**Background**

An online brand sells control kits for engine test benches. The kits turn the load valve of a water brake, or a throttle. It needs a size 23 stepper motor with built-in position feedback, a cable and a circular plug. Customers fit it themselves, next to wet and oily engines. Returns come from wiring mistakes, water inside open motors, and cables pulled loose in the parcel or on the bench.

**Goals**

- 200 full steps a turn; 0.99 N m holding at 2.8 A a phase, 0.78 N m at 300 rpm, and about 0.3 N m at 3,000 rpm on 48 V.
- Bear 75 N across the shaft, 13.5 mm in front of the mounting face, and 15 N pushing it inward.
- Let the driver notice a lost step.
- Hold at full current all day in air at 40 °C.
- Resist spray and oil mist to IP54; no jets.
- Take a 50 N pull on the cable. Cable and feedback can be replaced without disturbing the rotor.
- Cost at most 40 US dollars to make.

**Constraints**

- NEMA 23 face: pilot 38.1 mm across and 1.6 mm high, four 5.1 mm holes on a 47.14 mm square. Customers enter M5 cap screws, heads 8.5 mm across, from the motor's side.
- Shaft 6.35 mm (+0 / -0.013), standing out 21 mm, to suit a set-screw coupling.
- Everything, cable exit included, ends within 85 mm behind the mounting face. At most 1 kg without cable.
- The cabinet has a 24 to 48 V chopper driver, a 5 V supply for the feedback, differential inputs for two channels and an index, and a 14-way circular socket of shell size 17. The cable reaches at least 0.7 m.
- 20,000 a year.
- The maker stamps and winds small motors. Its winding needle is 1.6 mm thick and wants 0.3 mm on each side. Its steel packs vary by ±0.25 mm in height. Assembly has no time to measure and select parts, or to solder inside a housing.

---

## What the valve and the coupling ask

The 75 N acts 16.4 mm ahead of the front bearing's middle, and the bearings stand 41.4 mm apart. The front one carries 75 × 57.8 / 41.4 = 105 N and the rear one 30 N. Neither troubles a common 608 bearing, so bearing load does not set the size. Torque within 85 mm does, together with the small air gap that a stepper of this torque needs.

## Fitting torque, feedback and cable into 85 mm

| Choice | Taken | Weighed against it | Why that loses |
|---|---|---|---|
| Rotor | One set, 25 mm long | Two sets | The body grows from 76 to 101 mm |
| Cable exit | Out of the side | Out of the rear | A 19.5 mm gland ends at 95.5 mm |
| Feedback | Magnet on the shaft's end, read by a chip | Optical disc | Oil mist can film the disc |
| Long screws | Four close the motor, four more hold the cover | Four through everything | Opening the cover would release the bearings |
| Phase leads | Socket reached through a window | Leads threaded and soldered | Soldering inside a housing |
| Housings | Die-cast aluminium | Milled from bar | Machine minutes in every motor, against a 40 dollar aim |

Zinc would also cast well. The three castings weigh about 170 g in aluminium, and zinc at 2.4 times the density would add some 240 g. That takes the motor from 850 g past 1 kg.

The body is a 56.4 mm square with its corners cut back to walls 18.8 mm from the axis. The mounting screws lie at 23.57 mm, so each has 4.77 mm to the wall. An M5 cap head needs 4.25 mm, and 0.05 mm more because the screw can shift in its hole. The 0.5 mm fillet on the flange would leave only 4.27 mm, so a 9 mm cutter, run in from each corner, mills a seat 0.1 mm deep and cuts the fillet back to 4.5 mm. The lobes between the corners hold the long screws: tie screws in four places, cover screws in the other four.

## Teeth, gap and copper

Fifty rotor teeth and two phases give 200 steps. Eight poles at 45° lie 6.25 tooth pitches apart, so each is a quarter pitch on from the last. Every second pole belongs to the same phase and is connected in the opposite sense.

The slot mouths are 1.6 + 2 × 0.3 = 2.2 mm wide for the needle. Each pole takes 26 turns of 0.6 mm wire, and neighbouring coils leave a 2.6 mm lane. Four coils in series have 0.57 ohm, so holding costs 2 × 2.8² × 0.57 = 8.9 W cold.

Speed limits the turns. At 3,000 rpm the current alternates at 50 × 50 = 2,500 Hz. With an estimated 3 mH a phase, the reactance is 47 ohm, and 48 V drives only about 1 A through that. Twice the turns would make four times the inductance.

The air gap is 0.08 mm. I estimate 0.98 to 1.04 N m holding when cold, still to be tested.

## Keeping 0.08 mm open all round

Each end bell enters the stator's own bore with a 33.78 mm spigot in 33.8 mm. The bearing slides in a 22.01 mm pocket, turned from the same side as the spigot. The two plays can shift the rotor by 0.010 + 0.005 = 0.015 mm, which leaves most of the gap for runout.

A wave washer behind the rear bearing takes up the pack's ±0.25 mm. It gives 42 N after 0.8 mm of squeeze, or 52 N per mm. With ±0.3 mm over pack and bells, the preload stays between 26 and 58 N. This exceeds the 15 N inward push, so the front bearing stays on its lip, and every motor takes the same 0.3 mm shim.

Four M2.5 tie screws clamp bells and stack. At about 1 kN each and a friction of 0.1, the joints hold 400 N. At a radius near 25 mm that is 10 N m, against 0.99.

## Two cores, one magnet, one shaft

A 2 mm ring magnet, magnetised along the axis, lies between two 11.5 mm cores. The cores must be offset by half a tooth pitch, 3.6°. Their bore has a flat a quarter pitch off a groove, so turning the second core over gives the offset with the same sheet. Both cores are pressed up to a 2.1 mm collar, so the brittle magnet takes no pressing force.

The shaft is austenitic stainless steel, since a magnetic one would short the magnet through its bore. At the step to the front journal the side load bends it with 75 × 12.1 = 908 N mm. On 6.345 mm that is 36 MPa. With 20 MPa of shear from the torque it amounts to 50 MPa, low even if the sharp step doubles it.

## Wires that plug in, at both ends

A ring-shaped board joins the eight coils into two phases. It carries an 8 A socket that stands in a window of the rear bell. The encoder board sits behind the bell, with 2.7 mm from its underside to the shaft's magnet for the sensor chip. It sends both channels and the index as differential pairs.

The cable has thirteen conductors: four phases, four twisted pairs and a drain. It runs about 0.8 m from gland to plug. The gland grips it at the motor and a clamp grips it at the plug. A loop under the cover, 90 mm or more of each phase wire, keeps a pull off the contacts and lets the cover lie beside the motor with both plugs in.

The cover seals on an O-ring of 1.5 mm cord, squeezed to 1.15 mm. Inside, a flat pad thickens its wall to 5.3 mm for the gland's thread.

## Pieces and what their making asks

| Piece | Material | Process | What it asks |
|---|---|---|---|
| Front bell, rear bell, cover | Aluminium A380 | Die-cast, seats turned; front bell's screw seats milled | Sides lean 1 to 3°; 0.4 mm stock on the joint faces |
| Stator and rotor sheets | Electrical steel M400-50A | Stamped | Half-sheared pegs lock the packs; last sheet pierced |
| Shaft | Stainless steel 303 | Turned, knurled, ground | Undercuts at the shoulders |
| Two insulators | PA6-GF30 V0 | Injection-moulded | 0.5° on slot liners, 1° on walls |
| Coils | Enamelled copper | Needle-wound in place | Pins to start and finish on |
| Two boards | FR4 | Etched, parts soldered | Sockets fitted before assembly |
| Tie screws | Bolt steel 23MnB4 | Headed, thread rolled | 2.2 mm shank |
| Bearings, magnets, washer, shim, terminal pins, other screws, seals, gland, sockets, plugs, hot-surface sign | – | Bought | Seats to suit their sizes |

## From wound stack to closed cover

1. Push the insulators into the pack, press in sixteen pins, wind the coils and solder on their board.
2. Press the cores on the shaft, with the magnet between them. Grind the rotor and press on the bearings.
3. Put shim and washer in the rear bell, then the stator, rotor and front bell. Tighten the tie screws evenly.
4. Magnetise the rotor in the closed motor, and only then glue in the encoder magnet.
5. Screw on the encoder board and lay the O-ring round the rim. With the hot-surface sign glued on the cover's end and the cable gripped in its gland, push in both plugs and close the cover. The circular plug goes on last.

For service, four screws free the cover. Cable and encoder board then come off while the bells stay clamped.

## Check against the brief

- **Steps:** met, 200 a turn.
- **Holding torque:** missed when warm, to be tested cold. The cold estimate straddles 0.99 N m. Warm, at the weakest microstep, I expect only about 0.82 N m. Rotor and stack must grow into the 8.8 mm left of the 85; how far, and with what magnet, has to be worked out, along with the added mass, heat and inductance.
- **Torque at 300 and 3,000 rpm:** to be tested, but doubtful as drawn. The warm 0.82 N m leaves only 0.04 over the 0.78 for iron losses and friction. The longer rotor and stack must be sized for both speeds, with these losses and the back-EMF.
- **Shaft loads:** met; 105 N on the front bearing against a static rating of about 1,370 N, 50 MPa nominal in the shaft with the torque, or 100 MPa at the sharp step against a fatigue limit near 200 MPa, and at least 26 N of preload against 15 N.
- **Lost steps:** to be tested with the driver.
- **Holding at 40 °C:** to be tested. I estimate a rise of 42 K, so the body nears 82 °C and is too hot to touch. The cover's end carries a hot-surface sign, and the fitting instructions must tell customers to let the motor cool before they handle it. The inner plugs are rated for 105 °C.
- **IP54:** to be tested, but doubtful as drawn. The front relies on the bearing's own seal, and the joints between bells and stack have no O-ring. A shaft seal in front of the bearing and a sealant for these joints must be added; neither is in the model yet. Only the 1 mm lip lies in front of the bearing now, so it must move back to make room for the seal.
- **50 N cable pull:** to be tested.
- **Replacing cable and feedback:** met for the cable and the encoder board; the encoder's magnet stays glued in the shaft.
- **NEMA 23 face and shaft:** met; pilot 38.1 mm across and 1.6 mm high, four 5.1 mm holes on a 47.14 mm square, and a shaft of 6.345 mm, within 6.337 to 6.35, standing out 21 mm.
- **Screw access:** met. The heads would clear the full fillet on the flange by only 0.02 mm, before paint, and a screw can shift 0.05 mm in its hole. The 9 mm seats cut the fillet back; wherever the cast wall falls, they leave 4.5 − 4.25 − 0.05 = 0.2 mm for paint.
- **Length:** met, 76.2 mm with the sign.
- **Mass:** met by estimate as drawn, 850 g. Each millimetre that rotor and stack grow adds about 17 g of steel and copper, so all 8.8 would use up the 1 kg.
- **Driver, socket and cable reach:** met; thirteen of fourteen ways used, about 0.8 m.
- **Needle room, pack height, no selecting, no soldering in a housing:** met; 2.2 mm mouths and 2.6 mm lanes for the 2.2 mm needed, the washer takes up the ±0.25 mm with one shim size, and plugs join the leads.
- **Cost and volume:** not costed. Parts, labour and tooling at 20,000 a year have to be priced against the 40 dollars before release. Die castings, self-locking packs, 608 bearings, one shim size and bought connectors serve both.

There is no brake. Without power only about 0.05 N m of detent is left, so a loaded valve may drift and the engine overspeed. The kit must have an overspeed trip with its own speed pickup, which cuts the engine's fuel and ignition, and does so too when its own supply fails. This need is missed: the trip speed, and the way to stop each engine that customers run, have to be worked out with the brand.

Open points, not yet in the model that follows:

- Warm torque holds up the motor's release, and so do the shaft seal and the sealant for the joints.
- The engine stop holds up the kit's.

design.py (build123d, millimetres) builds the pieces and their assembly, and ends with product, the parts list, where each made piece names the folder of its shop programs. Its other words: bodies: what moves as one, the first standing still; joins: how the copies of a body hold; joints: a tree, each at 0 in the pose drawn; flexible: thin and springy; cables: drawn only; order: each copy with the way it comes from, and how far; show: about six seconds of the product at work; in_place: wound, tied or threaded where it sits; yearly: how many are made in a year; spec: the ratings, loads, sizes and flows of such a product; drives: what moves each axis; tools: tool points with their payload. Part 1 of 2:

FILE: design.py
"""Size 23 two-phase hybrid stepping motor, closed version, with encoder, cable and circular plug.

The motor's pieces have z along the shaft, from the mounting face toward the rear.
"""
import math

from build123d import *


# Mounting face and shaft end, to NEMA 23
FRAME = 56.4
FLANGE_T = 5
FLANGE_R = 3
MOUNT_PITCH = 47.14
MOUNT_D = 5.1
MOUNT_SEAT_D, MOUNT_SEAT_DEPTH = 9, 0.1  # for the mounting screws' heads; they cut back the fillet at the body's foot
PILOT_D = 38.1
PILOT_H = 1.6
PILOT_RELIEF_W, PILOT_RELIEF_DEPTH = 1.2, 0.1  # the ring round the pilot's root
SHAFT_D = 6.345  # 1/4 inch, +0 / -0.013
SHAFT_OUT = 21
FLAT_ACROSS = 5.8
FLAT_L = 15

# Body: its seams, corner reliefs and screws
STACK_Z0 = 11
STACK_Z1 = 40
COVER_Z0 = 51
COVER_Z1 = 76
RELIEF = 18.8  # from the axis to a relief's wall
LOBE_R = 3
ROOT_R = 4.5
TIE_AT = (RELIEF - LOBE_R, FRAME / 2 - LOBE_R)  # one tie screw; the others follow at 90 degrees
FREE_AT = (-TIE_AT[0], TIE_AT[1])  # the lobes between them take the cover screws
SCREW_D = 2.5
SCREW_PITCH = 0.45
SCREW_HOLE = 3
NOTCH_W = 6.6
NOTCH_DEPTH = 3
TIE_L = 45  # longer than stock screws of this size
TIE_THREAD_L = 12
TIE_SHANK_D = 2.2  # the blank for a rolled thread
HEAD_D, HEAD_H, CROWN_R = 5, 2.1, 1.1
RECESS_L, RECESS_W, RECESS_DEPTH = 2.6, 0.6, 1.3
COVER_SCREW_L = 30
BOARD_SCREW_L = 6

# Die castings
STOCK = 0.4  # on the faces that are turned
DRAFT_OUT = 1.5  # the sides of bells and cover lean a little
DRAFT_COVER = 1
DRAFT_IN, DRAFT_BORE = 3, 2
CAST_R = 1
LEAD_IN = 0.3

# Stator
SHEET = 0.5
STACK_TOL = SHEET / 2  # either way: the dies gauge the strip and part each pack by its height, not by a count of sheets
STATOR_SHEETS = round((STACK_Z1 - STACK_Z0) / SHEET)  # of strip at its nominal thickness
BORE_D = 33.8
POLES = 8
POLE_W = 6
POLE_TEETH = 6
POLE_TOOTH_PITCH = 7  # degrees; a little under the rotor's, which softens the detent and widens the slots' mouths
YOKE = 24.6  # from the axis to a slot's back
SLOT_END = 25.5  # from the axis to the flat across a slot's outer corner
SLOT_FLOOR = 18.5  # from the axis to the pole shoes' backs
NEEDLE_D, NEEDLE_PLAY = 1.6, 0.3  # the winding needle, and its room on each side
SLOT_MOUTH = NEEDLE_D + 2 * NEEDLE_PLAY
SLOT_R = 0.5
TEETH = 50
TOOTH_PITCH = 360 / TEETH
TOOTH_GAP = 1.3
TOOTH_DEPTH = 0.7
TOOTH_R = 0.6  # round-bottomed grooves, in stator and rotor, leave steel for the flux at the teeth's roots and the shoes' necks
LOCK_D = 2  # half-sheared pegs that lock the stator's stack and the rotor's cores
LOCK_PIT_D = LOCK_D - 0.02
LOCK_H = 0.25

# Rotor
AIR_GAP = 0.08
ROTOR_D = BORE_D - 2 * AIR_GAP
CORE_SHEETS = 23  # of strip at its nominal thickness
CORE_L = CORE_SHEETS * SHEET
CORE_LOCK_PITCH = 15  # the square of a core's four pegs
MAGNET_D, MAGNET_BORE, MAGNET_T = 32, 12, 2  # it reaches to the roots of the rotor's teeth
BOND = 0.05  # the glue on each face of the magnet
COLLAR_D, COLLAR_L = MAGNET_BORE - 0.2, MAGNET_T + 2 * BOND  # both cores stop on it, so the magnet takes no pressing force
CORE_Z0 = STACK_Z0 + 1.6  # 0.6 clear of the front bell's spigot; 1.3 is left to the rear one
COLLAR_Z0 = CORE_Z0 + CORE_L
COLLAR_Z1 = COLLAR_Z0 + COLLAR_L
CORE_Z1 = COLLAR_Z1 + CORE_L
CORE_BORE = 10
CORE_FLAT = 4.45  # from the axis; clocks the cores
SEAT_D = CORE_BORE - 0.03  # as turned; the cores slide on it as far as the knurls
KNURL_D = CORE_BORE + 0.05  # over the crests that a straight knurl raises from the seat; drawn plain
KNURL_DEPTH, KNURL_L = 0.1, 10
SEAT_FLAT = CORE_FLAT + 0.02  # tight, so that the cores keep their offset
UNDERCUT_W, UNDERCUT_DEPTH = 0.5, 0.2

# Bearings 608 and their preload
BEARING_BORE, BEARING_D, BEARING_W = 8, 22, 7
INNER_RING_D = 12.5
BEARING_SEAL_D = 17
BALL_D, BALL_CIRCLE = 3.97, 15
JOURNAL_D = BEARING_BORE + 0.005  # k5
POCKET_D = BEARING_D + 0.01  # H7
LIP_D = 18.5
LIP_T = 1
FRONT_BEARING_Z = LIP_T - PILOT_H
JOURNAL_Z0 = FRONT_BEARING_Z - 0.8
REAR_BEARING_Z = 40.8
WAVE_D, WAVE_BORE, WAVE_T, WAVE_GAP = 21.6, 16.6, 0.3, 1
# 42 N as fitted, 26 to 58 N over the tolerances of stack and bells; it lies flat before rotor or magnet can touch
WAVE_FREE, WAVE_H = 1.8, 1
SHIM_D, SHIM_BORE, SHIM_T = 21.8, 16, 0.3  # the wave washer's hard seat, the same in every motor
POCKET_FLOOR_Z = REAR_BEARING_Z + BEARING_W + WAVE_H + SHIM_T

# Inside the end bells
ROOM = 25.9  # from the axis to the flats of the octagonal room for the coil ends
ROOM_R, ROOM_FLOOR_R = 2, 0.8
FRONT_FLOOR_Z = 4.3
REAR_FLOOR_Z = 49
HUB_D = 34.2
SPIGOT_D = BORE_D - 0.02
SPIGOT_IN = 1  # how far it enters the stator
SPIGOT_L = 1.4
REAR_HOLE_D = 13
RIM_D = 50  # the pilot for the cover
RIM_BORE = 47.6
RIM_H = 3.2
BOSS_D = 6.4
BOSS_PITCH = 28
BOARD_TURN = -180 / POLES  # of the encoder board and its bosses, so that the motor's socket stands between two of them
WINDOW_W, WINDOW_Y0, WINDOW_Y1 = 12, 15.1, 22.4  # lets the motor's socket through the rear bell

# Insulators
LINER_PLAY = 0.03
LINER_T = 0.85
LINER_L = (STACK_Z1 - STACK_Z0) / 2 - 0.2
LINER_DRAFT = 0.5
LINER_MOUTH = SLOT_MOUTH + 0.35  # at the fence's top; at the liners' tips the draft leaves it as wide as the steel's
CAP_T = 1
CAP_FLARE = 0.4
FENCE_IN, FENCE_OUT, FENCE_H = 24.05, 25.2, 4.2
FENCE_CORNER = 24.6  # from the axis to the flats that fill the fence's corners
FENCE_DRAFT = 1
SHOE_LIP_IN, SHOE_LIP_OUT = 17.6, 18.75  # radii
POST_W, POST_X = 3, 19.9  # on each lip of the terminal insulator, for the coil's start pin
REST_L, REST_T, REST_H = 6, 0.95, 2  # on its fence; they carry the coil board above the wraps

# Coils: 26 turns each. Neighbours leave a lane of 2.6 for the needle.
WIRE_D = 0.6
WIRE_PITCH = 0.64  # over the enamel
WIRE_BEND = 0.9
COIL_LAYERS = 5
COIL_LEVELS = 6
COIL_X = 19.57  # from the axis to the lowest wire
COIL_HALF_W = POLE_W / 2 + LINER_PLAY + LINER_T + WIRE_PITCH / 2
COIL_HALF_L = (STACK_Z1 - STACK_Z0) / 2 + CAP_T + WIRE_PITCH / 2

# Terminal pins: each coil starts on the pin in its pole's lip and ends on the one in the fence's next corner
PIN_D, PIN_L = 0.8, 7
PIN_HOLE_D, PIN_HOLE_L = PIN_D - 0.02, FENCE_H - CAP_T
WRAP_R, WRAP_TURNS = (PIN_D + WIRE_D) / 2, 2
START_PIN_AT, FINISH_PIN_AT = COIL_X - WRAP_R, 25.7  # from the axis

# Coil board
COIL_BOARD_Z = STACK_Z1 + FENCE_H + REST_H
COIL_BOARD_T = 1.2
COIL_BOARD_BORE = 35.3
COIL_BOARD_OUT = 25.05  # from the axis to its flats
COIL_HOLE_D = PIN_D + 0.2

# Encoder
BOARD_Z = COVER_Z0 + RIM_H
BOARD_W, BOARD_R, BOARD_T = 35, 4, 1.6
BOARD_HOLE_D = 2.7
BOARD_NOTCH_W, BOARD_NOTCH_Y = 14, 14  # round the motor's socket and its latch
TARGET_D, TARGET_T = 6, 2.5  # the magnet in the shaft's end
TARGET_Z = 49
TARGET_POCKET_D = 6.1
TARGET_POCKET_L = 2
STUB_D = 7.9

# The encoder's socket and plug, Molex Micro-Latch
CABLE_WAYS, CABLE_PITCH = 9, 2
CABLE_END = 2  # from the last pin to the socket's end
CABLE_FRONT, CABLE_BACK, CABLE_SOCKET_H = 2.15, 1.5, 6
CABLE_WALL, CABLE_FLOOR = 0.5, 1.5
CABLE_PIN, CABLE_HOLE_D = 0.5, 0.8
CABLE_MATED_H = 8.2
CABLE_SOCKET = Location((14.3, 0, 0), 90)  # on the encoder board

# The motor's socket and plug, Molex Nano-Fit
MOTOR_WAYS, MOTOR_PITCH = 4, 2.5
MOTOR_SOCKET_L, MOTOR_SOCKET_W, MOTOR_SOCKET_H = 10.94, 3.48, 9.9
MOTOR_CAVITY, MOTOR_FLOOR = 2.1, 2
MOTOR_PIN, MOTOR_HOLE_D = 0.8, 1.2
MOTOR_TAIL = 0.9  # below the coil board, as clipped after soldering; 1.1 of air is left to the coils
MOTOR_PEG_Y, MOTOR_PEG_HOLE_D = -1.34, 1.3
LATCH_W, LATCH_OUT, LATCH_WALL = 5.2, 4.6, 0.5  # the socket's channel for the latch
LATCH_T, LATCH_BARB, LATCH_CATCH_Z = 0.7, 0.4, 7
MOTOR_MATED_H = 16
MOTOR_SOCKET = Rot(0, 0, BOARD_TURN) * Pos(0, 20.2)  # on the coil board, between two poles

# Cover
COVER_END_T = 2.5
COVER_EDGE_R = 1
COVER_ROOM_D = 49.4
COVER_BORE_D = RIM_D + 0.05
COVER_BORE_L = RIM_H + 0.4
SEAL_CORD = 1.5
SEAL_SEAT_D, SEAL_SEAT_L = 54, 1.15
PAD_X = 22.4  # a flat inside that thickens the wall for the gland's thread
GLAND_Z = 64
GLAND_SEAT_X = 27.7
GLAND_SEAT_D = 20
SIGN_SIDE, SIGN_R, SIGN_T = 25, 1.5, 0.2  # the hot-surface sign on the cover's end

# Cable gland, M16 x 1.5
GLAND_D, GLAND_PITCH, GLAND_THREAD_L = 16, 1.5, 6
GLAND_AF = 20
GLAND_H = 19.5
GLAND_COLLAR_D, GLAND_COLLAR_H = 19.6, 1.4
GLAND_HEX_H = 5
GLAND_NECK_D, GLAND_NECK_H = 16, 13
GLAND_SKIRT_H, GLAND_NUT_HEX_H = 3, 5  # the nut is round below its hexagon
GLAND_SEAL_D, GLAND_SEAL_BORE = 12.2, 8.5
GLAND_BORE = 10.2
GLAND_RING_CORD = 1

# Cable and sleeves
CABLE_D = 8
PHASE_D, SIGNAL_D = 1.5, 0.8  # 20 and 28 AWG
PAIRS_D = 3.5  # the encoder's four twisted pairs in their own screen and sheath
SLEEVE_D = 9
GLAND_SLEEVE_Z0, GLAND_SLEEVE_L = 4.5, 25
PLUG_SLEEVE_Z0, PLUG_SLEEVE_L = -17, 28

# Circular plug, CPC shell size 17; its z runs from the cable toward the nose
PLUG_AT = (45.9, -40.7, 12.8)
PLUG_HEADING, PLUG_TILT, PLUG_ROLL = 2.4, 3.8, 34
PLUG_L = 62
NECK_D, NECK_L, NECK_BORE = 17.5, 11, 12.4
TAIL_D = 20.6
SADDLE_D, SADDLE_Z0, SADDLE_L = 22.8, 0.8, 8.6
SADDLE_FACE = -1
CLAMP_Z0, CLAMP_Z1 = 2.2, 7.9
CLAMP_T = 2.8
CLAMP_GAP, CLAMP_BITE = 1.4, 0.25  # the clamp bears on the cable, not on the saddle
CLAMP_SCREW_PITCH = 17.2
CLAMP_SCREW_D, CLAMP_SCREW_L = 2.9, 13
CABLE_OFFSET = (NECK_BORE - SLEEVE_D) / 2
SHELL_D, SHELL_CONE_Z, SHELL_L = 26.6, 23.5, 33.4
SHELL_CONE_D, SHELL_BLEND_R = 19, 10  # the cone starts with a step behind the neck
SHELL_SEAM_W, SHELL_SEAM_H = 0.3, 0.15  # where its mould parts
SHELL_RIBS, SHELL_RIB_W, SHELL_RIB_H = 10, 2.4, 0.6
SHELL_THREAD_D, SHELL_THREAD_PITCH, SHELL_THREAD_L = 23.8, 1.27, 8  # 15/16-20 UNEF
RING_Z0, RING_GRIP_Z, RING_Z1 = 33.6, 45.4, 57.2
RING_D, RING_GRIP_D = 28, 30.4
RING_RIBS, RING_RIB_W, RING_RIB_H = 16, 1.6, 0.8
RING_NICK_AT, RING_NICK_W, RING_NICK_L, RING_NICK_DEPTH = 150, 0.6, 2.5, 0.4  # in its rear edge
RING_BORE, RING_LIP_L = 25.8, 2
RING_THREAD_D = 27
NOSE_D = 23.8
NOSE_KEYS = (0, 85, 140, 220, 285)
NOSE_BORE, NOSE_DEPTH = 21, 12
CONTACT_D, CONTACT_PIN_D = 2.8, 1.57  # size 16
CONTACT_Z0, CONTACT_Z1 = 31, 60
CONTACT_PITCH = 4.2
CAVITIES = [((k - (n - 1) / 2) * CONTACT_PITCH, (row - 1.5) * CONTACT_PITCH) for row, n in enumerate((3, 4, 4, 3)) for k in range(n)]
CONTACTS = CAVITIES[:MOTOR_WAYS + CABLE_WAYS]  # the cavities in use

LOW = (Align.CENTER, Align.CENTER, Align.MIN)
HIGH = (Align.CENTER, Align.CENTER, Align.MAX)
HALF_POLE = 180 / POLES


def turned(point, angle):
    """A point of the plane, turned about the axis."""
    c, s = math.cos(math.radians(angle)), math.sin(math.radians(angle))
    return (point[0] * c - point[1] * s, point[0] * s + point[1] * c)


def slope(angle):
    return math.tan(math.radians(angle))


def pinwheel(point):
    return [turned(point, 90 * k) for k in range(4)]


def square(pitch):
    return pinwheel((pitch / 2, pitch / 2))


BOSSES = [turned(at, BOARD_TURN) for at in square(BOSS_PITCH)]
START_PIN, FINISH_PIN = (START_PIN_AT, 0), turned((FINISH_PIN_AT, 0), HALF_POLE)
PINS = [turned(at, k * 360 / POLES) for k in range(POLES) for at in (START_PIN, FINISH_PIN)]


def level(z):
    return Plane.XY.offset(z)


def body_outline(z):
    """The square with relieved corners that stack, bells and cover share."""
    with BuildSketch(level(z)) as outline:
        Rectangle(FRAME, 2 * RELIEF)
        Rectangle(2 * RELIEF, FRAME)
        fillet([v for v in outline.vertices() if max(abs(v.X), abs(v.Y)) > RELIEF + 1], LOBE_R)
        fillet([v for v in outline.vertices() if max(abs(v.X), abs(v.Y)) < RELIEF + 0.1], ROOT_R)
    return outline.sketch


def octagon(apothem, z, radius=0):
    with BuildSketch(level(z)) as outline:
        RegularPolygon(apothem, POLES, major_radius=False, rotation=HALF_POLE)
        if radius:
            fillet(outline.vertices(), radius)
    return outline.sketch


def slot_corners(inset=0, flare=0):
    """A winding slot that lies about +x between two poles, made smaller all round by inset, and wider at the poles by flare."""
    side, back, floor, end = POLE_W / 2 + inset - flare, YOKE - inset, SLOT_FLOOR + inset, SLOT_END - inset
    c, s = math.cos(math.radians(HALF_POLE)), math.sin(math.radians(HALF_POLE))
    half = [turned(corner, -HALF_POLE) for corner in (((floor - side * s) / c, side), (back, side), (back, (end - back * c) / s))]
    return half + [(x, -y) for x, y in reversed(half)]


def slots(inset, z, flare=0, radius=0):
    with BuildSketch(level(z)) as outline:
        with PolarLocations(0, POLES, HALF_POLE):
            Polygon(*slot_corners(inset, flare), align=None)
        if radius:
            fillet(outline.vertices(), radius)
    return outline.sketch


def mouths(width, z):
    """The gaps between the pole shoes, through which the winding needle passes."""
    with BuildSketch(level(z)) as outline:
        with PolarLocations(SLOT_FLOOR, POLES, HALF_POLE):
            Rectangle(2 * (SLOT_FLOOR - BORE_D / 2) + 1, width)
    return outline.sketch


def lamination_sketch(bore):
    with BuildSketch() as sheet:
        add(body_outline(0))
        Circle(bore / 2, mode=Mode.SUBTRACT)
        add(slots(0, 0, radius=SLOT_R), mode=Mode.SUBTRACT)
        add(mouths(SLOT_MOUTH, 0), mode=Mode.SUBTRACT)
        with PolarLocations(0, POLES):
            with PolarLocations(BORE_D / 2, POLE_TEETH - 1, -POLE_TOOTH_PITCH * (POLE_TEETH - 2) / 2, POLE_TOOTH_PITCH * (POLE_TEETH - 1)):
                RectangleRounded(2 * TOOTH_DEPTH, TOOTH_GAP, TOOTH_R, mode=Mode.SUBTRACT)
        with Locations(*pinwheel(TIE_AT)):
            Circle(SCREW_HOLE / 2, mode=Mode.SUBTRACT)
    return sheet.sketch


def make_stator_lamination():
    with BuildPart() as sheet:
        extrude(lamination_sketch(BORE_D), SHEET)
        with Locations(*pinwheel(FREE_AT)):
            Cylinder(LOCK_D / 2, SHEET + LOCK_H, align=LOW)
            Cylinder(LOCK_PIT_D / 2, LOCK_H, align=LOW, mode=Mode.SUBTRACT)
    return sheet.part


def make_end_lamination():
    """The stack's last sheet has holes for the pegs, so that the stack ends flat."""
    with BuildPart() as sheet:
        extrude(lamination_sketch(BORE_D), SHEET)
        with Locations(*pinwheel(FREE_AT)):
            Hole(LOCK_PIT_D / 2)
    return sheet.part


def rotor_sketch():
    """The teeth lie a quarter pitch off the flat, so a core that is turned over is offset by half a pitch."""
    with BuildSketch() as bore:
        Circle(CORE_BORE / 2)
        split(bisect_by=Plane.YZ.offset(CORE_FLAT), keep=Keep.BOTTOM)
    with BuildSketch() as sheet:
        Circle(ROTOR_D / 2)
        with PolarLocations(ROTOR_D / 2, TEETH, TOOTH_PITCH / 4):
            RectangleRounded(2 * TOOTH_DEPTH, TOOTH_GAP, TOOTH_R, mode=Mode.SUBTRACT)
        add(bore.sketch, mode=Mode.SUBTRACT)
    return sheet.sketch


def make_rotor_lamination():
    with BuildPart() as sheet:
        extrude(rotor_sketch(), SHEET)
        with Locations(*square(CORE_LOCK_PITCH)):
            Cylinder(LOCK_D / 2, SHEET + LOCK_H, align=LOW)
            Cylinder(LOCK_PIT_D / 2, LOCK_H, align=LOW, mode=Mode.SUBTRACT)
    return sheet.part


def make_rotor_end_lamination():
    """A core's last sheet has holes for the pegs; it lies flat on the collar, and shows which side faces the magnet."""
    with BuildPart() as sheet:
        extrude(rotor_sketch(), SHEET)
        with Locations(*square(CORE_LOCK_PITCH)):
            Hole(LOCK_PIT_D / 2)
    return sheet.part


def make_shaft():
    c, end = LEAD_IN, TARGET_Z + TARGET_POCKET_L
    shoulder, journal_end = FRONT_BEARING_Z + BEARING_W, REAR_BEARING_Z + BEARING_W
    with BuildPart() as shaft:
        with BuildSketch(Plane.XZ):
            Polygon((0, -SHAFT_OUT), (SHAFT_D / 2 - c, -SHAFT_OUT), (SHAFT_D / 2, c - SHAFT_OUT), (SHAFT_D / 2, JOURNAL_Z0),
                    (JOURNAL_D / 2 - c, JOURNAL_Z0), (JOURNAL_D / 2, JOURNAL_Z0 + c), (JOURNAL_D / 2, shoulder),
                    (SEAT_D / 2 - c, shoulder), (SEAT_D / 2, shoulder + c), (SEAT_D / 2, COLLAR_Z0 - KNURL_L - c), (KNURL_D / 2, COLLAR_Z0 - KNURL_L),
                    (KNURL_D / 2, COLLAR_Z0), (COLLAR_D / 2, COLLAR_Z0), (COLLAR_D / 2, COLLAR_Z1), (KNURL_D / 2, COLLAR_Z1),
                    (KNURL_D / 2, COLLAR_Z1 + KNURL_L), (SEAT_D / 2, COLLAR_Z1 + KNURL_L + c), (SEAT_D / 2, REAR_BEARING_Z - c), (SEAT_D / 2 - c, REAR_BEARING_Z),
                    (JOURNAL_D / 2, REAR_BEARING_Z), (JOURNAL_D / 2, journal_end), (STUB_D / 2, journal_end + c),
                    (STUB_D / 2, end - c), (STUB_D / 2 - c, end), (0, end), align=None)
        revolve(axis=Axis.Z)
        with BuildSketch(Plane.XZ):  # undercuts at the shoulders that bearings and cores stop on
            for d, z in ((JOURNAL_D, shoulder - UNDERCUT_W), (SEAT_D, COLLAR_Z0 - UNDERCUT_W), (SEAT_D, COLLAR_Z1), (JOURNAL_D, REAR_BEARING_Z)):
                with Locations((d / 2 - UNDERCUT_DEPTH, z)):
                    Rectangle(2 * UNDERCUT_DEPTH, UNDERCUT_W, align=Align.MIN)
        revolve(axis=Axis.Z, mode=Mode.SUBTRACT)
        with Locations((0, 0, end)):
            Hole(TARGET_POCKET_D / 2, TARGET_POCKET_L)
        with Locations((FLAT_ACROSS - SHAFT_D / 2, 0, -SHAFT_OUT)):  # the flat for a coupling's set screw
            Box(SHAFT_D, SHAFT_D, FLAT_L, align=(Align.MIN, Align.CENTER, Align.MIN), mode=Mode.SUBTRACT)
        for z0, z1 in ((shoulder, COLLAR_Z0), (COLLAR_Z1, REAR_BEARING_Z)):  # the flats that clock the cores
            with Locations((SEAT_FLAT, 0, z0)):
                Box(CORE_BORE, CORE_BORE, z1 - z0, align=(Align.MIN, Align.CENTER, Align.MIN), mode=Mode.SUBTRACT)
    return shaft.part


def bell_hub(top, floor):
    with BuildPart() as hub:
        with BuildSketch(Plane.XZ):
            Polygon((0, top), (HUB_D / 2, top), (HUB_D / 2 + abs(floor - top) * slope(DRAFT_OUT), floor), (0, floor), align=None)
        revolve(axis=Axis.Z)
    return hub.part


def bell_room(mouth, top, floor):
    """The room for the coil ends, round the bearing's hub."""
    with BuildPart() as room:
        extrude(octagon(ROOM, mouth, ROOM_R), abs(floor - mouth), dir=(0, 0, math.copysign(1, floor - mouth)), taper=DRAFT_IN)
        add(bell_hub(top, floor), mode=Mode.SUBTRACT)
        fillet(room.edges().filter_by_position(Axis.Z, floor - 0.01, floor + 0.01), ROOM_FLOOR_R)
    return room.part


def bell_core(top, floor, end, hole):
    """The cored bearing pocket and the hole through its floor, both with stock."""
    way, lean = math.copysign(1, floor - top), slope(DRAFT_BORE)
    mouth, step = BEARING_D / 2 - STOCK * 0.75, floor - way * STOCK
    with BuildPart() as core:
        with BuildSketch(Plane.XZ) as half:
            Polygon((0, top), (mouth, top), (mouth - abs(step - top) * lean, step), (hole / 2 - STOCK, step),
                    (hole / 2 - STOCK - abs(end - step) * lean, end), (0, end), align=None)
            fillet(half.vertices().filter_by_position(Axis.Y, step - 0.01, step + 0.01).sort_by(Axis.X)[-1], CAST_R / 2)
        revolve(axis=Axis.Z)
    return core.part


def bell_turning(face, floor, end, hole):
    """What the lathe takes from a bell's stator side: joint face, spigot, bearing pocket and the hole in its floor."""
    way, c = math.copysign(1, floor - face), LEAD_IN
    top = face - way * SPIGOT_IN
    root = top + way * SPIGOT_L
    with BuildPart() as cut:
        with BuildSketch(Plane.XZ):
            Polygon((FRAME, face), (YOKE, face), (YOKE, root), (SPIGOT_D / 2, root), (SPIGOT_D / 2, top + way * c), (SPIGOT_D / 2 - c, top), (FRAME, top), align=None)
            Polygon((0, top), (POCKET_D / 2 + c, top), (POCKET_D / 2, top + way * c), (POCKET_D / 2, floor), (hole / 2, floor), (hole / 2, end), (0, end), align=None)
        revolve(axis=Axis.Z)
    return cut.part


def front_bell_neck():
    """The body behind the flange; the fillets at its foot run out at the flange's edge."""
    with BuildPart() as neck:
        with Locations(level(FLANGE_T)):
            Cylinder(FRAME, CAST_R, align=HIGH)
        extrude(body_outline(FLANGE_T), STACK_Z0 + STOCK - FLANGE_T, taper=DRAFT_OUT)
        fillet(neck.faces().filter_by(Plane.XY).sort_by(Axis.Z)[1].inner_wires()[0].edges(), CAST_R / 2)
        with BuildSketch(level(FLANGE_T)):
            RectangleRounded(FRAME, FRAME, FLANGE_R)
        extrude(amount=STACK_Z0, taper=DRAFT_OUT, mode=Mode.INTERSECT)
    return neck.part


def front_bell_casting():
    top = STACK_Z0 + SPIGOT_IN
    with BuildPart() as bell:
        with BuildSketch(level(FLANGE_T)):
            RectangleRounded(FRAME, FRAME, FLANGE_R)
        extrude(amount=-FLANGE_T - STOCK, taper=DRAFT_OUT)
        add(front_bell_neck())
        with BuildSketch(level(-STOCK)):
            Circle(PILOT_D / 2 + STOCK)
        extrude(amount=STOCK - PILOT_H, taper=DRAFT_IN)
        add(bell_hub(top, FRONT_FLOOR_Z))
        add(bell_room(STACK_Z0 + STOCK, top, FRONT_FLOOR_Z), mode=Mode.SUBTRACT)
        add(bell_core(top, FRONT_BEARING_Z, -PILOT_H, LIP_D), mode=Mode.SUBTRACT)
        with BuildSketch(level(-STOCK)):  # notches for the tie screws' heads, open to the edge
            with PolarLocations(0, 4):
                SlotCenterPoint((TIE_AT[0], FRAME / 2), TIE_AT, NOTCH_W)
        extrude(amount=STOCK + NOTCH_DEPTH, taper=DRAFT_IN, mode=Mode.SUBTRACT)
    return bell.part


def make_front_bell():
    with BuildPart() as bell:
        add(front_bell_casting())
        add(bell_turning(STACK_Z0, FRONT_BEARING_Z, -PILOT_H, LIP_D), mode=Mode.SUBTRACT)
        with BuildSketch(Plane.XZ):  # mounting face and pilot, NEMA 23
            Polygon((FRAME, 0), (PILOT_D / 2 + PILOT_RELIEF_W, 0), (PILOT_D / 2, PILOT_RELIEF_DEPTH), (PILOT_D / 2, LEAD_IN - PILOT_H),
                    (PILOT_D / 2 - LEAD_IN, -PILOT_H), (FRAME, -PILOT_H), align=None)
            Polygon((LIP_D / 2, -PILOT_H), (LIP_D / 2 + LEAD_IN, -PILOT_H), (LIP_D / 2, LEAD_IN - PILOT_H), align=None)
        revolve(axis=Axis.Z, mode=Mode.SUBTRACT)
        with Locations(*square(MOUNT_PITCH)):
            Hole(MOUNT_D / 2)
        with BuildSketch(level(FLANGE_T - MOUNT_SEAT_DEPTH)):  # seats for the mounting screws' heads, milled in from the corners
            with PolarLocations(0, 4):
                SlotCenterPoint((FRAME / 2, FRAME / 2), square(MOUNT_PITCH)[0], MOUNT_SEAT_D)
        extrude(amount=STACK_Z0, mode=Mode.SUBTRACT)
        with Locations(*pinwheel(TIE_AT)):
            Hole(SCREW_HOLE / 2)
    return bell.part


def rear_recess():
    """Leaves the rim, and four bosses for the encoder board."""
    with BuildPart() as recess:
        with BuildSketch(level(BOARD_Z)) as outline:
            Circle(RIM_BORE / 2)
            with PolarLocations(0, 4, BOARD_TURN):
                SlotCenterPoint((RIM_D / 2, RIM_D / 2), square(BOSS_PITCH)[0], BOSS_D, mode=Mode.SUBTRACT)
            fillet([v for v in outline.vertices() if math.hypot(v.X, v.Y) > RIM_BORE / 2 - 0.01], CAST_R)
        extrude(amount=-RIM_H, taper=DRAFT_IN)
        fillet(recess.edges().group_by(Axis.Z)[0], CAST_R / 2)
    return recess.part


def rear_bell_casting():
    top, back = STACK_Z1 - SPIGOT_IN, COVER_Z0 + STOCK
    with BuildPart() as bell:
        extrude(body_outline(back), STACK_Z1 - STOCK - back, taper=DRAFT_OUT)
        with BuildSketch(level(back)):
            Circle(RIM_D / 2 + STOCK)
        extrude(amount=BOARD_Z - back, taper=DRAFT_IN)
        fillet(bell.edges().filter_by_position(Axis.Z, back - 0.01, back + 0.01).sort_by(SortBy.LENGTH)[-1], CAST_R / 2)
        add(rear_recess(), mode=Mode.SUBTRACT)
        add(bell_hub(top, REAR_FLOOR_Z))
        add(bell_room(STACK_Z1 - STOCK, top, REAR_FLOOR_Z), mode=Mode.SUBTRACT)
        add(bell_core(top, POCKET_FLOOR_Z, COVER_Z0, REAR_HOLE_D), mode=Mode.SUBTRACT)
        with BuildSketch(level(COVER_Z0)):  # the window for the motor's socket; it runs on along the hub, for the latch
            with Locations(Rot(0, 0, BOARD_TURN) * Pos(0, WINDOW_Y0)):
                RectangleRounded(WINDOW_W, WINDOW_Y1 - WINDOW_Y0, CAST_R, align=(Align.CENTER, Align.MIN))
        extrude(amount=top - COVER_Z0, taper=-DRAFT_IN, mode=Mode.SUBTRACT)
    return bell.part


def make_rear_bell():
    with BuildPart() as bell:
        add(rear_bell_casting())
        add(bell_turning(STACK_Z1, POCKET_FLOOR_Z, COVER_Z0, REAR_HOLE_D), mode=Mode.SUBTRACT)
        with BuildSketch(Plane.XZ):  # seal face and pilot for the cover
            Polygon((FRAME, COVER_Z0), (RIM_D / 2, COVER_Z0), (RIM_D / 2, BOARD_Z - LEAD_IN), (RIM_D / 2 - LEAD_IN, BOARD_Z), (FRAME, BOARD_Z), align=None)
        revolve(axis=Axis.Z, mode=Mode.SUBTRACT)
        with Locations(level(BOARD_Z)):
            with Locations(*pinwheel(TIE_AT), *pinwheel(FREE_AT), *BOSSES):  # all M2.5
                Hole(SCREW_D / 2)
    return bell.part


def cover_casting():
    mouth, ceiling = COVER_Z0 - STOCK, COVER_Z1 - COVER_END_T
    with BuildPart(mode=Mode.PRIVATE) as room:
        with BuildSketch(level(mouth)):
            Circle(COVER_ROOM_D / 2)
        extrude(amount=ceiling - mouth, taper=DRAFT_BORE)
        with BuildSketch(level(ceiling)):
            with Locations((-PAD_X - FRAME / 2 + (ceiling - COVER_Z0 - COVER_BORE_L) * slope(DRAFT_BORE) / 2, 0)):
                Rectangle(FRAME, FRAME)
        extrude(amount=COVER_Z0 + COVER_BORE_L - STOCK - ceiling, taper=DRAFT_BORE, mode=Mode.SUBTRACT)
        fillet(room.edges().group_by(Axis.Z)[-1], CAST_R)
    with BuildPart() as cover:
        extrude(body_outline(mouth), COVER_Z1 - mouth, taper=DRAFT_COVER)
        fillet(cover.edges().group_by(Axis.Z)[-1], COVER_EDGE_R)
        add(room.part, mode=Mode.SUBTRACT)
        with BuildSketch(level(COVER_Z1)):  # notches for the cover screws' heads
            with PolarLocations(0, 4):
                with Locations((FREE_AT[0] + NOTCH_W / 2, FREE_AT[1] - NOTCH_W / 2)):
                    RectangleRounded(2 * NOTCH_W, 2 * NOTCH_W, NOTCH_W / 2, align=(Align.MAX, Align.MIN))
        extrude(amount=-NOTCH_DEPTH, taper=DRAFT_IN, mode=Mode.SUBTRACT)
    return cover.part


GLAND_SEAT = Plane((-GLAND_SEAT_X, 0, GLAND_Z), x_dir=(0, 0, 1), z_dir=(-1, 0, 0))


def make_cover():
    c, seat, bore = LEAD_IN, COVER_Z0 + SEAL_SEAT_L, COVER_Z0 + COVER_BORE_L
    with BuildPart() as cover:
        add(cover_casting())
        split(bisect_by=level(COVER_Z0))
        with BuildSketch(Plane.XZ):  # the O-ring's seat and the bore for the rear bell's pilot
            Polygon((0, COVER_Z0), (SEAL_SEAT_D / 2, COVER_Z0), (SEAL_SEAT_D / 2, seat), (COVER_BORE_D / 2 + c, seat),
                    (COVER_BORE_D / 2, seat + c), (COVER_BORE_D / 2, bore), (0, bore), align=None)
        revolve(axis=Axis.Z, mode=Mode.SUBTRACT)
        with Locations(level(COVER_Z1)):
            with Locations(*pinwheel(FREE_AT)):
                Hole(SCREW_HOLE / 2)
        with Locations(GLAND_SEAT):
            Cylinder(GLAND_SEAT_D / 2, FRAME / 2, align=LOW, mode=Mode.SUBTRACT)
            Hole(GLAND_D / 2, GLAND_SEAT_X / 2)  # M16 x 1.5
    return cover.part


def recess_corners():
    a, b = RECESS_L / 2, RECESS_W / 2
    return [turned(corner, 90 * k) for k in range(4) for corner in ((a, -b), (a, b), (b + 0.15, b + 0.15))]


def make_tie_screw():
    """z = 0 is under the head."""
    run = TIE_THREAD_L - TIE_L
    with BuildPart() as screw:
        with BuildSketch(Plane.XZ) as half:
            Polygon((0, -TIE_L), (SCREW_D / 2, -TIE_L), (SCREW_D / 2, run), (TIE_SHANK_D / 2, run), (TIE_SHANK_D / 2, 0),
                    (HEAD_D / 2, 0), (HEAD_D / 2, HEAD_H), (0, HEAD_H), align=None)
            fillet(half.vertices().group_by(Axis.Y)[-1].sort_by(Axis.X)[-1], CROWN_R)
        revolve(axis=Axis.Z)
        with BuildSketch(level(HEAD_H)):  # the cross recess has upright walls
            Polygon(*recess_corners(), align=None)
        extrude(amount=-RECESS_DEPTH, mode=Mode.SUBTRACT)
    return screw.part


def make_insulator():
    """z = 0 lies on the stack's end; the slot liners reach to the stack's middle."""
    lean = (FENCE_H - CAP_T) * slope(FENCE_DRAFT)
    with BuildPart(mode=Mode.PRIVATE) as trough:
        with BuildSketch(level(FENCE_H)):
            add(octagon(FENCE_IN + lean, 0))
            RegularPolygon(FENCE_CORNER + lean, POLES, major_radius=False, mode=Mode.INTERSECT)
        extrude(amount=CAP_T - FENCE_H, taper=FENCE_DRAFT)
        with BuildSketch(level(CAP_T)):
            Circle(SHOE_LIP_OUT)
        extrude(amount=FENCE_H, taper=FENCE_DRAFT, mode=Mode.SUBTRACT)
    with BuildPart() as insulator:
        extrude(octagon(FENCE_OUT, 0), FENCE_H, taper=FENCE_DRAFT)
        with BuildSketch(level(FENCE_H)):
            Circle(SHOE_LIP_IN + FENCE_H * slope(FENCE_DRAFT))
        extrude(amount=-FENCE_H, taper=FENCE_DRAFT, mode=Mode.SUBTRACT)
        add(trough.part, mode=Mode.SUBTRACT)
        extrude(slots(LINER_PLAY, 0, radius=SLOT_R), -LINER_L, taper=LINER_DRAFT)
        add(liner_hollows(), mode=Mode.SUBTRACT)
        extrude(slots(LINER_PLAY + LINER_T, CAP_T, CAP_FLARE), -CAP_T / 2, taper=45, mode=Mode.SUBTRACT)  # eases the edges that the wire bends over
    return insulator.part


def make_terminal_insulator():
    """The rear insulator, with holes for the sixteen pins and rests for the coil board."""
    with BuildPart() as insulator:
        add(make_insulator())
        with BuildSketch(level(CAP_T)):
            with PolarLocations(POST_X, POLES):
                RectangleRounded(POST_X - (SHOE_LIP_IN + SHOE_LIP_OUT) / 2, POST_W, SLOT_R, align=(Align.MAX, Align.CENTER))
        extrude(amount=FENCE_H - CAP_T, taper=FENCE_DRAFT)
        with BuildSketch(level(FENCE_H)):
            with PolarLocations((FENCE_IN + FENCE_OUT) / 2, POLES):
                Rectangle(REST_T, REST_L)
        extrude(amount=REST_H, taper=FENCE_DRAFT)
        with Locations(level(FENCE_H)):
            with Locations(*PINS):
                Hole(PIN_HOLE_D / 2, PIN_HOLE_L)
    return insulator.part


def liner_hollows():
    """The insides of an insulator's slot liners, with their mouths."""
    with BuildPart() as hollows:
        extrude(slots(LINER_PLAY + LINER_T, CAP_T), -CAP_T - LINER_L, taper=LINER_DRAFT)
        extrude(mouths(LINER_MOUTH, FENCE_H), -FENCE_H - LINER_L, taper=LINER_DRAFT)
    return hollows.part


def coil_straights():
    """The ends of each straight run of the wire round the pole on +x, from the stack's middle. It comes from its start pin,
    steps a level where it crosses the pole's front end and a layer in the last turn of each, and goes to its finish pin.
    The runs are level; the wire climbs in the bends between them."""
    top = (STACK_Z1 - STACK_Z0) / 2 + FENCE_H + WIRE_PITCH / 2
    x, corners = COIL_X, [(0, top), (-COIL_HALF_W, top), (-COIL_HALF_W, -COIL_HALF_L)]
    heights = [x, x]
    for layer in range(COIL_LAYERS):
        levels = range(COIL_LEVELS - 1, 0, -1) if layer % 2 else range(2 if layer else 1, COIL_LEVELS + 1)
        w, l = COIL_HALF_W + layer * WIRE_PITCH, COIL_HALF_L + layer * WIRE_PITCH
        for step in levels:
            x, out = COIL_X + step * WIRE_PITCH, WIRE_PITCH * (step == levels[-1])
            corners += [(w, -l), (w, l), (-w - out, l), (-w - out, -l - out)]
            heights += [(heights[-1] + x) / 2, x, x, x]
    corners[-3:], heights[-2:] = [(w, top), (FINISH_PIN[1], top)], [FINISH_PIN[0] - WRAP_R]
    runs = []
    for x, a, b in zip(heights, corners, corners[1:]):
        start, end = Vector(x, *a), Vector(x, *b)
        bend = (end - start).normalized() * WIRE_BEND
        runs.append((start if a is corners[0] else start + bend, end if b is corners[-1] else end - bend))
    return runs


def wrap(pin, foot, sense):
    """Points on the turns that climb a pin from the end of a run, anticlockwise for sense 1."""
    arm = (foot.X - pin[0], foot.Y - pin[1])
    return [Vector(*pin, foot.Z) + Vector(*turned(arm, sense * a), WIRE_PITCH * a / 360) for a in range(0, 360 * WRAP_TURNS + 1, 30)]


def make_coil():
    runs, handle = coil_straights(), 0.55 * WIRE_BEND
    start, finish = wrap(START_PIN, runs[0][0], 1)[::-1], wrap(FINISH_PIN, runs[-1][1], -1)
    with BuildPart() as coil:
        with BuildLine():
            Spline(*start, tangents=[(0, -1, 0)] * 2, tangent_scalars=(1, 1))
            Line(*runs[0])
            for (a, b), (c, d) in zip(runs, runs[1:]):
                if abs(c.X - b.X) < 0.001:
                    TangentArc(b, c, tangent=b - a)
                else:
                    Bezier(b, b + (b - a).normalized() * handle, c - (d - c).normalized() * handle, c)
                Line(c, d)
            Spline(*finish, tangents=[(0, 1, 0)] * 2, tangent_scalars=(1, 1))
        with BuildSketch(Plane(start[0], z_dir=(0, -1, 0))):
            Circle(WIRE_D / 2)
        sweep()
    return coil.part


def socket_pins(ways, pitch, place=Location()):
    return [tuple((place * Pos((k - (ways - 1) / 2) * pitch, 0)).position)[:2] for k in range(ways)]


def make_coil_board():
    with BuildPart() as board:
        with BuildSketch():
            add(octagon(COIL_BOARD_OUT, 0))
            Circle(COIL_BOARD_BORE / 2, mode=Mode.SUBTRACT)
        extrude(amount=COIL_BOARD_T)
        with Locations(*PINS):
            Hole(COIL_HOLE_D / 2)
        with Locations(*socket_pins(MOTOR_WAYS, MOTOR_PITCH, MOTOR_SOCKET)):
            Hole(MOTOR_HOLE_D / 2)
        with Locations(MOTOR_SOCKET * Pos(0, MOTOR_PEG_Y)):
            Hole(MOTOR_PEG_HOLE_D / 2)
    return board.part


def make_encoder_board():
    with BuildPart() as board:
        with BuildSketch():
            RectangleRounded(BOARD_W, BOARD_W, BOARD_R)
            with Locations((0, BOARD_NOTCH_Y)):
                RectangleRounded(BOARD_NOTCH_W, BOARD_NOTCH_W, CAST_R, align=(Align.CENTER, Align.MIN), mode=Mode.SUBTRACT)
        extrude(amount=BOARD_T)
        with Locations(*square(BOSS_PITCH)):
            Hole(BOARD_HOLE_D / 2)
        with Locations(*socket_pins(CABLE_WAYS, CABLE_PITCH, CABLE_SOCKET)):
            Hole(CABLE_HOLE_D / 2)
    return board.part


# Bought pieces


def ring(outside, inside, height, edge=0):
    with BuildPart() as part:
        with BuildSketch():
            Circle(outside / 2)
            if inside:
                Circle(inside / 2, mode=Mode.SUBTRACT)
        extrude(amount=height)
        if edge:
            chamfer(part.edges().filter_by(GeomType.CIRCLE), edge)
    return part.part


def make_rotor_magnet():
    return ring(MAGNET_D, MAGNET_BORE, MAGNET_T, 0.2)


def make_encoder_magnet():
    return ring(TARGET_D, 0, TARGET_T, 0.15)


def make_shim():
    return ring(SHIM_D, SHIM_BORE, SHIM_T)


def make_hot_sign():
    with BuildPart() as sign:
        with BuildSketch() as outline:
            RegularPolygon(SIGN_SIDE / math.sqrt(3), 3, rotation=-90)
            fillet(outline.vertices(), SIGN_R)
        extrude(amount=SIGN_T)
    return sign.part


def make_terminal_pin():
    return ring(PIN_D, 0, PIN_L, 0.2)


def make_gland_sleeve():
    return ring(SLEEVE_D, CABLE_D, GLAND_SLEEVE_L)


def make_plug_sleeve():
    return ring(SLEEVE_D, CABLE_D, PLUG_SLEEVE_L)


def make_inner_ring():
    with BuildPart() as inner:
        add(ring(INNER_RING_D, BEARING_BORE, BEARING_W, 0.3))
        with Locations((0, 0, BEARING_W / 2)):  # the raceway
            Torus(BALL_CIRCLE / 2, BALL_D / 2 + 0.01, mode=Mode.SUBTRACT)
    return inner.part


def make_outer_ring():
    # One solid with the row of balls and the two seals, which lie a little below the rings' faces
    with BuildPart() as outer:
        Cylinder(BEARING_D / 2, BEARING_W, align=LOW)
        chamfer(outer.edges().filter_by(GeomType.CIRCLE), 0.3)
        Hole(INNER_RING_D / 2)
        with Locations((0, 0, BEARING_W / 2)):
            Torus(BALL_CIRCLE / 2, BALL_D / 2)
        with Locations((0, 0, 0), (0, 0, BEARING_W)):
            Cylinder(BEARING_SEAL_D / 2, 0.6, mode=Mode.SUBTRACT)
    return outer.part


def make_wave_washer():
    def wave(radius):
        rise = (WAVE_H - WAVE_T) / 2
        return Edge.make_spline([(*turned((radius, 0), a), rise + rise * math.cos(math.radians(3 * a))) for a in range(0, 360, 10)], periodic=True)

    with BuildPart() as washer:
        extrude(Face.make_surface_from_curves(wave(WAVE_BORE / 2), wave(WAVE_D / 2)), WAVE_T, dir=(0, 0, 1))
        with PolarLocations(WAVE_D / 2, 1, 30):
            Box(WAVE_D / 2, WAVE_GAP, 4 * WAVE_H, mode=Mode.SUBTRACT)
    return washer.part


def o_ring(bore, cord):
    with BuildPart() as seal:
        Torus((bore + cord) / 2, cord / 2)
    return seal.part


def make_cover_seal():
    return o_ring(RIM_D, SEAL_CORD)


def make_gland_o_ring():
    return o_ring(GLAND_D, GLAND_RING_CORD)


def pan_screw(d, length, head_d, head_h, point):
    """Pan head with a cross recess; z = 0 is under the head."""
    with BuildPart() as screw:
        with BuildSketch(Plane.XZ) as half:
            Polygon((0, -length), (max(d / 2 - point, 0.3), -length), (d / 2, point - length), (d / 2, 0), (head_d / 2, 0), (head_d / 2, head_h), (0, head_h), align=None)
            fillet(half.vertices().group_by(Axis.Y)[-1].sort_by(Axis.X)[-1], 0.55 * head_h)
        revolve(axis=Axis.Z)
        for angle in (0, 90):
            with BuildSketch(Plane.XZ.rotated((0, 0, angle))):
                Polygon((-0.3 * head_d, head_h), (-0.1 * head_d, 0.3 * head_h), (0.1 * head_d, 0.3 * head_h), (0.3 * head_d, head_h), align=None)
            extrude(amount=0.06 * head_d, both=True, mode=Mode.SUBTRACT)
    return screw.part


def make_cover_screw():
    return pan_screw(SCREW_D, COVER_SCREW_L, HEAD_D, HEAD_H, 0.3)


def make_board_screw():
    return pan_screw(SCREW_D, BOARD_SCREW_L, HEAD_D, HEAD_H, 0.3)


def make_clamp_screw():
    return pan_screw(CLAMP_SCREW_D, CLAMP_SCREW_L, 5.5, 2.4, 2.3)


def make_cable_socket():
    length, middle = (CABLE_WAYS - 1) * CABLE_PITCH + 2 * CABLE_END, (CABLE_BACK - CABLE_FRONT) / 2
    with BuildPart() as socket:
        with Locations((0, middle)):
            Box(length, CABLE_FRONT + CABLE_BACK, CABLE_SOCKET_H, align=LOW)
        with Locations((0, middle, CABLE_FLOOR)):
            Box(length - 2 * CABLE_WALL, CABLE_FRONT + CABLE_BACK - 2 * CABLE_WALL, CABLE_SOCKET_H, align=LOW, mode=Mode.SUBTRACT)
        with Locations((0, CABLE_BACK, CABLE_FLOOR + 1)):  # slots for the plug's keys
            with GridLocations((CABLE_WAYS - 2) * CABLE_PITCH, 0, 2, 1):
                Box(1.2, 2 * CABLE_WALL, CABLE_SOCKET_H, align=LOW, mode=Mode.SUBTRACT)
        with BuildSketch(level(-BOARD_T - 1.5)):
            with Locations(*socket_pins(CABLE_WAYS, CABLE_PITCH)):
                Rectangle(CABLE_PIN, CABLE_PIN)
        extrude(amount=BOARD_T + 1.5 + CABLE_SOCKET_H - 1)
    return socket.part


def make_cable_plug():
    length, middle, inset = (CABLE_WAYS - 1) * CABLE_PITCH + 2 * CABLE_END, (CABLE_BACK - CABLE_FRONT) / 2, 2 * (CABLE_WALL + 0.05)
    pins = socket_pins(CABLE_WAYS, CABLE_PITCH)
    with BuildPart() as plug:
        with Locations((0, middle, CABLE_FLOOR)):
            Box(length - inset, CABLE_FRONT + CABLE_BACK - inset, CABLE_MATED_H - CABLE_FLOOR, align=LOW)
        chamfer(plug.edges().group_by(Axis.Z)[0], LEAD_IN)
        with Locations((0, middle, CABLE_MATED_H)):  # the rim that fingers grip
            Box(length, CABLE_FRONT + CABLE_BACK, 1, align=HIGH)
        with Locations((0, CABLE_BACK - CABLE_WALL, CABLE_FLOOR + 1.5)):  # keys
            with GridLocations((CABLE_WAYS - 2) * CABLE_PITCH, 0, 2, 1):
                Box(1, 2 * CABLE_WALL, CABLE_SOCKET_H - CABLE_FLOOR, align=LOW)
        with BuildSketch():  # the contacts grip the socket's pins
            with Locations(*pins):
                Rectangle(CABLE_PIN - 0.04, CABLE_PIN - 0.04)
        extrude(amount=CABLE_SOCKET_H - 0.5, mode=Mode.SUBTRACT)
        with Locations(level(CABLE_MATED_H)):
            with Locations(*pins):
                Hole(SIGNAL_D / 2 + 0.1, 2)
    return plug.part


def make_motor_socket():
    pins, tail = socket_pins(MOTOR_WAYS, MOTOR_PITCH), COIL_BOARD_T + MOTOR_TAIL
    outward = (Align.CENTER, Align.MIN, Align.MIN)
    with BuildPart() as socket:
        Box(MOTOR_SOCKET_L, MOTOR_SOCKET_W, MOTOR_SOCKET_H, align=LOW)
        with Locations((0, -LATCH_OUT, MOTOR_FLOOR)):  # the latch's channel, which also keys the plug
            Box(LATCH_W, LATCH_OUT, MOTOR_SOCKET_H - MOTOR_FLOOR, align=outward)
        with Locations((0, LATCH_WALL - LATCH_OUT, MOTOR_FLOOR)):
            Box(LATCH_W - 2 * LATCH_WALL, LATCH_OUT - LATCH_WALL - MOTOR_SOCKET_W / 2, MOTOR_SOCKET_H, align=outward, mode=Mode.SUBTRACT)
        with Locations((0, -LATCH_OUT, MOTOR_FLOOR)):  # the barb catches under what this leaves of its wall
            Box(LATCH_W - 2 * LATCH_WALL, LATCH_WALL, LATCH_CATCH_Z - MOTOR_FLOOR, align=outward, mode=Mode.SUBTRACT)
        with Locations(*[(*at, MOTOR_FLOOR) for at in pins]):
            Box(MOTOR_CAVITY, MOTOR_CAVITY, MOTOR_SOCKET_H, align=LOW, mode=Mode.SUBTRACT)
        with Locations(*[(*at, -tail) for at in pins]):
            Box(MOTOR_PIN, MOTOR_PIN, tail + MOTOR_SOCKET_H - 2, align=LOW)
        with Locations((0, MOTOR_PEG_Y, 0)):
            Cylinder(MOTOR_PEG_HOLE_D / 2 - 0.05, tail, align=HIGH)
    return socket.part


def make_motor_plug():
    pins, tower = socket_pins(MOTOR_WAYS, MOTOR_PITCH), MOTOR_CAVITY - 0.1
    face, catch, root = LATCH_WALL - LATCH_OUT + 0.05, LATCH_CATCH_Z - 0.05, MOTOR_SOCKET_H + 2
    with BuildPart() as plug:
        with Locations(*[(*at, MOTOR_FLOOR + 0.2) for at in pins]):
            Box(tower, tower, MOTOR_SOCKET_H - MOTOR_FLOOR, align=LOW)
        chamfer(plug.edges().group_by(Axis.Z)[0], LEAD_IN)
        with Locations((0, 0, MOTOR_SOCKET_H)):
            Box(MOTOR_SOCKET_L, MOTOR_SOCKET_W, MOTOR_MATED_H - MOTOR_SOCKET_H, align=LOW)
        with BuildSketch(Plane.YZ):  # the latch: a barb with its ramp, the arm, and its root on the body
            Polygon((face, catch - 1.5), (face - LATCH_BARB, catch - 0.3), (face - LATCH_BARB, catch), (face, catch), (face, root + 1),
                    (0, root + 1), (0, root), (face + LATCH_T, root), (face + LATCH_T, catch - 1.5), align=None)
        extrude(amount=LATCH_W / 2 - LATCH_WALL - 0.2, both=True)
        with Locations(*pins):  # the contacts grip the socket's pins
            Box(MOTOR_PIN, MOTOR_PIN, MOTOR_SOCKET_H - 1, align=LOW, mode=Mode.SUBTRACT)
        with Locations(level(MOTOR_MATED_H)):
            with Locations(*pins):
                Hole(PHASE_D / 2 + 0.1, 2)
    return plug.part

def hexagon(z, height):
    with BuildPart() as nut:
        with Locations((0, 0, z)):
            Cylinder(0.56 * GLAND_AF, height, align=LOW)
        chamfer(nut.edges().filter_by(GeomType.CIRCLE), 0.05 * GLAND_AF)
        with BuildSketch(level(z)):
            RegularPolygon(GLAND_AF / 2, 6, major_radius=False)
        extrude(amount=height, mode=Mode.INTERSECT)
    return nut.part


def make_gland_body():
    r, groove = GLAND_D / 2, 0.75 * GLAND_RING_CORD
    with BuildPart() as body:
        add(hexagon(GLAND_COLLAR_H, GLAND_HEX_H - GLAND_COLLAR_H))
        with BuildSketch(Plane.XZ):  # entry thread, collar with the O-ring's groove, neck for the nut
            Polygon((0, -GLAND_THREAD_L), (r - 0.7, -GLAND_THREAD_L), (r, 0.7 - GLAND_THREAD_L), (r, groove), (r + 1.4 * GLAND_RING_CORD, groove),
                    (r + 1.4 * GLAND_RING_CORD, 0), (GLAND_COLLAR_D / 2, 0), (GLAND_COLLAR_D / 2, 2), (GLAND_NECK_D / 2, 2),
                    (GLAND_NECK_D / 2, GLAND_NECK_H), (0, GLAND_NECK_H), align=None)
        revolve(axis=Axis.Z)
        with Locations((0, 0, GLAND_NECK_H)):
            CounterBoreHole(GLAND_BORE / 2, GLAND_SEAL_D / 2, GLAND_NECK_H - GLAND_HEX_H)
    return body.part


def make_gland_seal():
    with BuildPart() as seal:
        with BuildSketch(Plane.XZ):
            Polygon((GLAND_SEAL_BORE / 2, GLAND_HEX_H), (GLAND_SEAL_D / 2, GLAND_HEX_H), (GLAND_SEAL_D / 2, GLAND_NECK_H + 1),
                    (SLEEVE_D / 2 + 0.7, GLAND_H - 1.5), (GLAND_SEAL_BORE / 2, GLAND_H - 1.5), align=None)
        revolve(axis=Axis.Z)
    return seal.part


def make_gland_nut():
    low, mouth, dome = GLAND_HEX_H + 1, SLEEVE_D / 2 + 0.7, 0.49 * GLAND_AF
    with BuildPart() as nut:
        add(hexagon(low + GLAND_SKIRT_H, GLAND_NUT_HEX_H))
        with BuildSketch(Plane.XZ) as half:
            Polygon((0, low), (dome, low), (dome, GLAND_H), (0, GLAND_H), align=None)
            fillet(half.vertices().group_by(Axis.Y)[-1].sort_by(Axis.X)[-1], 4)
        revolve(axis=Axis.Z)
        with BuildSketch(Plane.XZ):  # thread, then the cone that squeezes the seal
            Polygon((0, low), (GLAND_NECK_D / 2, low), (GLAND_NECK_D / 2, GLAND_NECK_H + 0.5), (GLAND_SEAL_D / 2, GLAND_NECK_H + 1),
                    (mouth, GLAND_H - 1.5), (mouth, GLAND_H), (0, GLAND_H), align=None)
        revolve(axis=Axis.Z, mode=Mode.SUBTRACT)
    return nut.part


def grip_ribs(count, diameter, width, height, z0, z1, start):
    with BuildPart() as ribs:
        with Locations((0, 0, z0)):
            with PolarLocations(diameter / 2, count, start):
                Box(2 * height, width, z1 - z0, align=LOW)
        chamfer(ribs.edges(), 0.3)
    return ribs.part


CLAMP_SCREWS = [(0, side * CLAMP_SCREW_PITCH / 2, (CLAMP_Z0 + CLAMP_Z1) / 2) for side in (-1, 1)]
CLAMP_TOP = SADDLE_FACE - CLAMP_GAP - CLAMP_T


def make_backshell():
    thread_z = SHELL_L - SHELL_THREAD_L - 1
    seam = [(SHELL_CONE_D / 2 + SHELL_SEAM_H, NECK_L), (SHELL_D / 2 + SHELL_SEAM_H, SHELL_CONE_Z), (SHELL_D / 2 + SHELL_SEAM_H, SHELL_CONE_Z + 1)]
    with BuildPart(mode=Mode.PRIVATE) as saddle:
        with Locations((0, 0, SADDLE_Z0)):
            Cylinder(SADDLE_D / 2, SADDLE_L, align=LOW)
        fillet(saddle.edges().filter_by(GeomType.CIRCLE), 2)
        split(bisect_by=Plane.YZ.offset(SADDLE_FACE))
    with BuildPart() as shell:
        with BuildSketch(Plane.XZ) as half:
            Polygon((0, 0), (TAIL_D / 2 - 0.6, 0), (TAIL_D / 2, 0.6), (TAIL_D / 2, CLAMP_Z0), (NECK_D / 2, CLAMP_Z0), (NECK_D / 2, NECK_L), (SHELL_CONE_D / 2, NECK_L),
                    (SHELL_D / 2, SHELL_CONE_Z), (SHELL_D / 2, SHELL_L - LEAD_IN), (SHELL_D / 2 - LEAD_IN, SHELL_L), (0, SHELL_L), align=None)
            fillet(half.vertices().filter_by_position(Axis.Y, SHELL_CONE_Z - 0.01, SHELL_CONE_Z + 0.01), SHELL_BLEND_R)
        revolve(axis=Axis.Z)
        with BuildSketch(Plane.YZ):  # the seam runs up both sides of the cone, into a rib
            Polygon(*seam, *[(-y, z) for y, z in reversed(seam)], align=None)
        extrude(amount=SHELL_SEAM_W / 2, both=True)
        add(saddle.part)
        add(grip_ribs(SHELL_RIBS, SHELL_D, SHELL_RIB_W, SHELL_RIB_H, SHELL_CONE_Z + 0.2, SHELL_L - 0.7, 90))
        with BuildSketch(Plane.XZ):
            Polygon((0, 0), (NECK_BORE / 2, 0), (NECK_BORE / 2, NECK_L), (SHELL_THREAD_D / 2 - 0.7, thread_z), (SHELL_THREAD_D / 2, thread_z),
                    (SHELL_THREAD_D / 2, SHELL_L), (0, SHELL_L), align=None)
        revolve(axis=Axis.Z, mode=Mode.SUBTRACT)
        with Locations((SADDLE_FACE, 0, CLAMP_Z0)):  # the slot for the clamp
            Box(SADDLE_D, SADDLE_D, CLAMP_Z1 - CLAMP_Z0, align=(Align.MAX, Align.CENTER, Align.MIN), mode=Mode.SUBTRACT)
        with Locations(*[Plane(at, z_dir=(-1, 0, 0)) for at in CLAMP_SCREWS]):
            Cylinder(0.4 * CLAMP_SCREW_D, SADDLE_D, mode=Mode.SUBTRACT)
    return shell.part
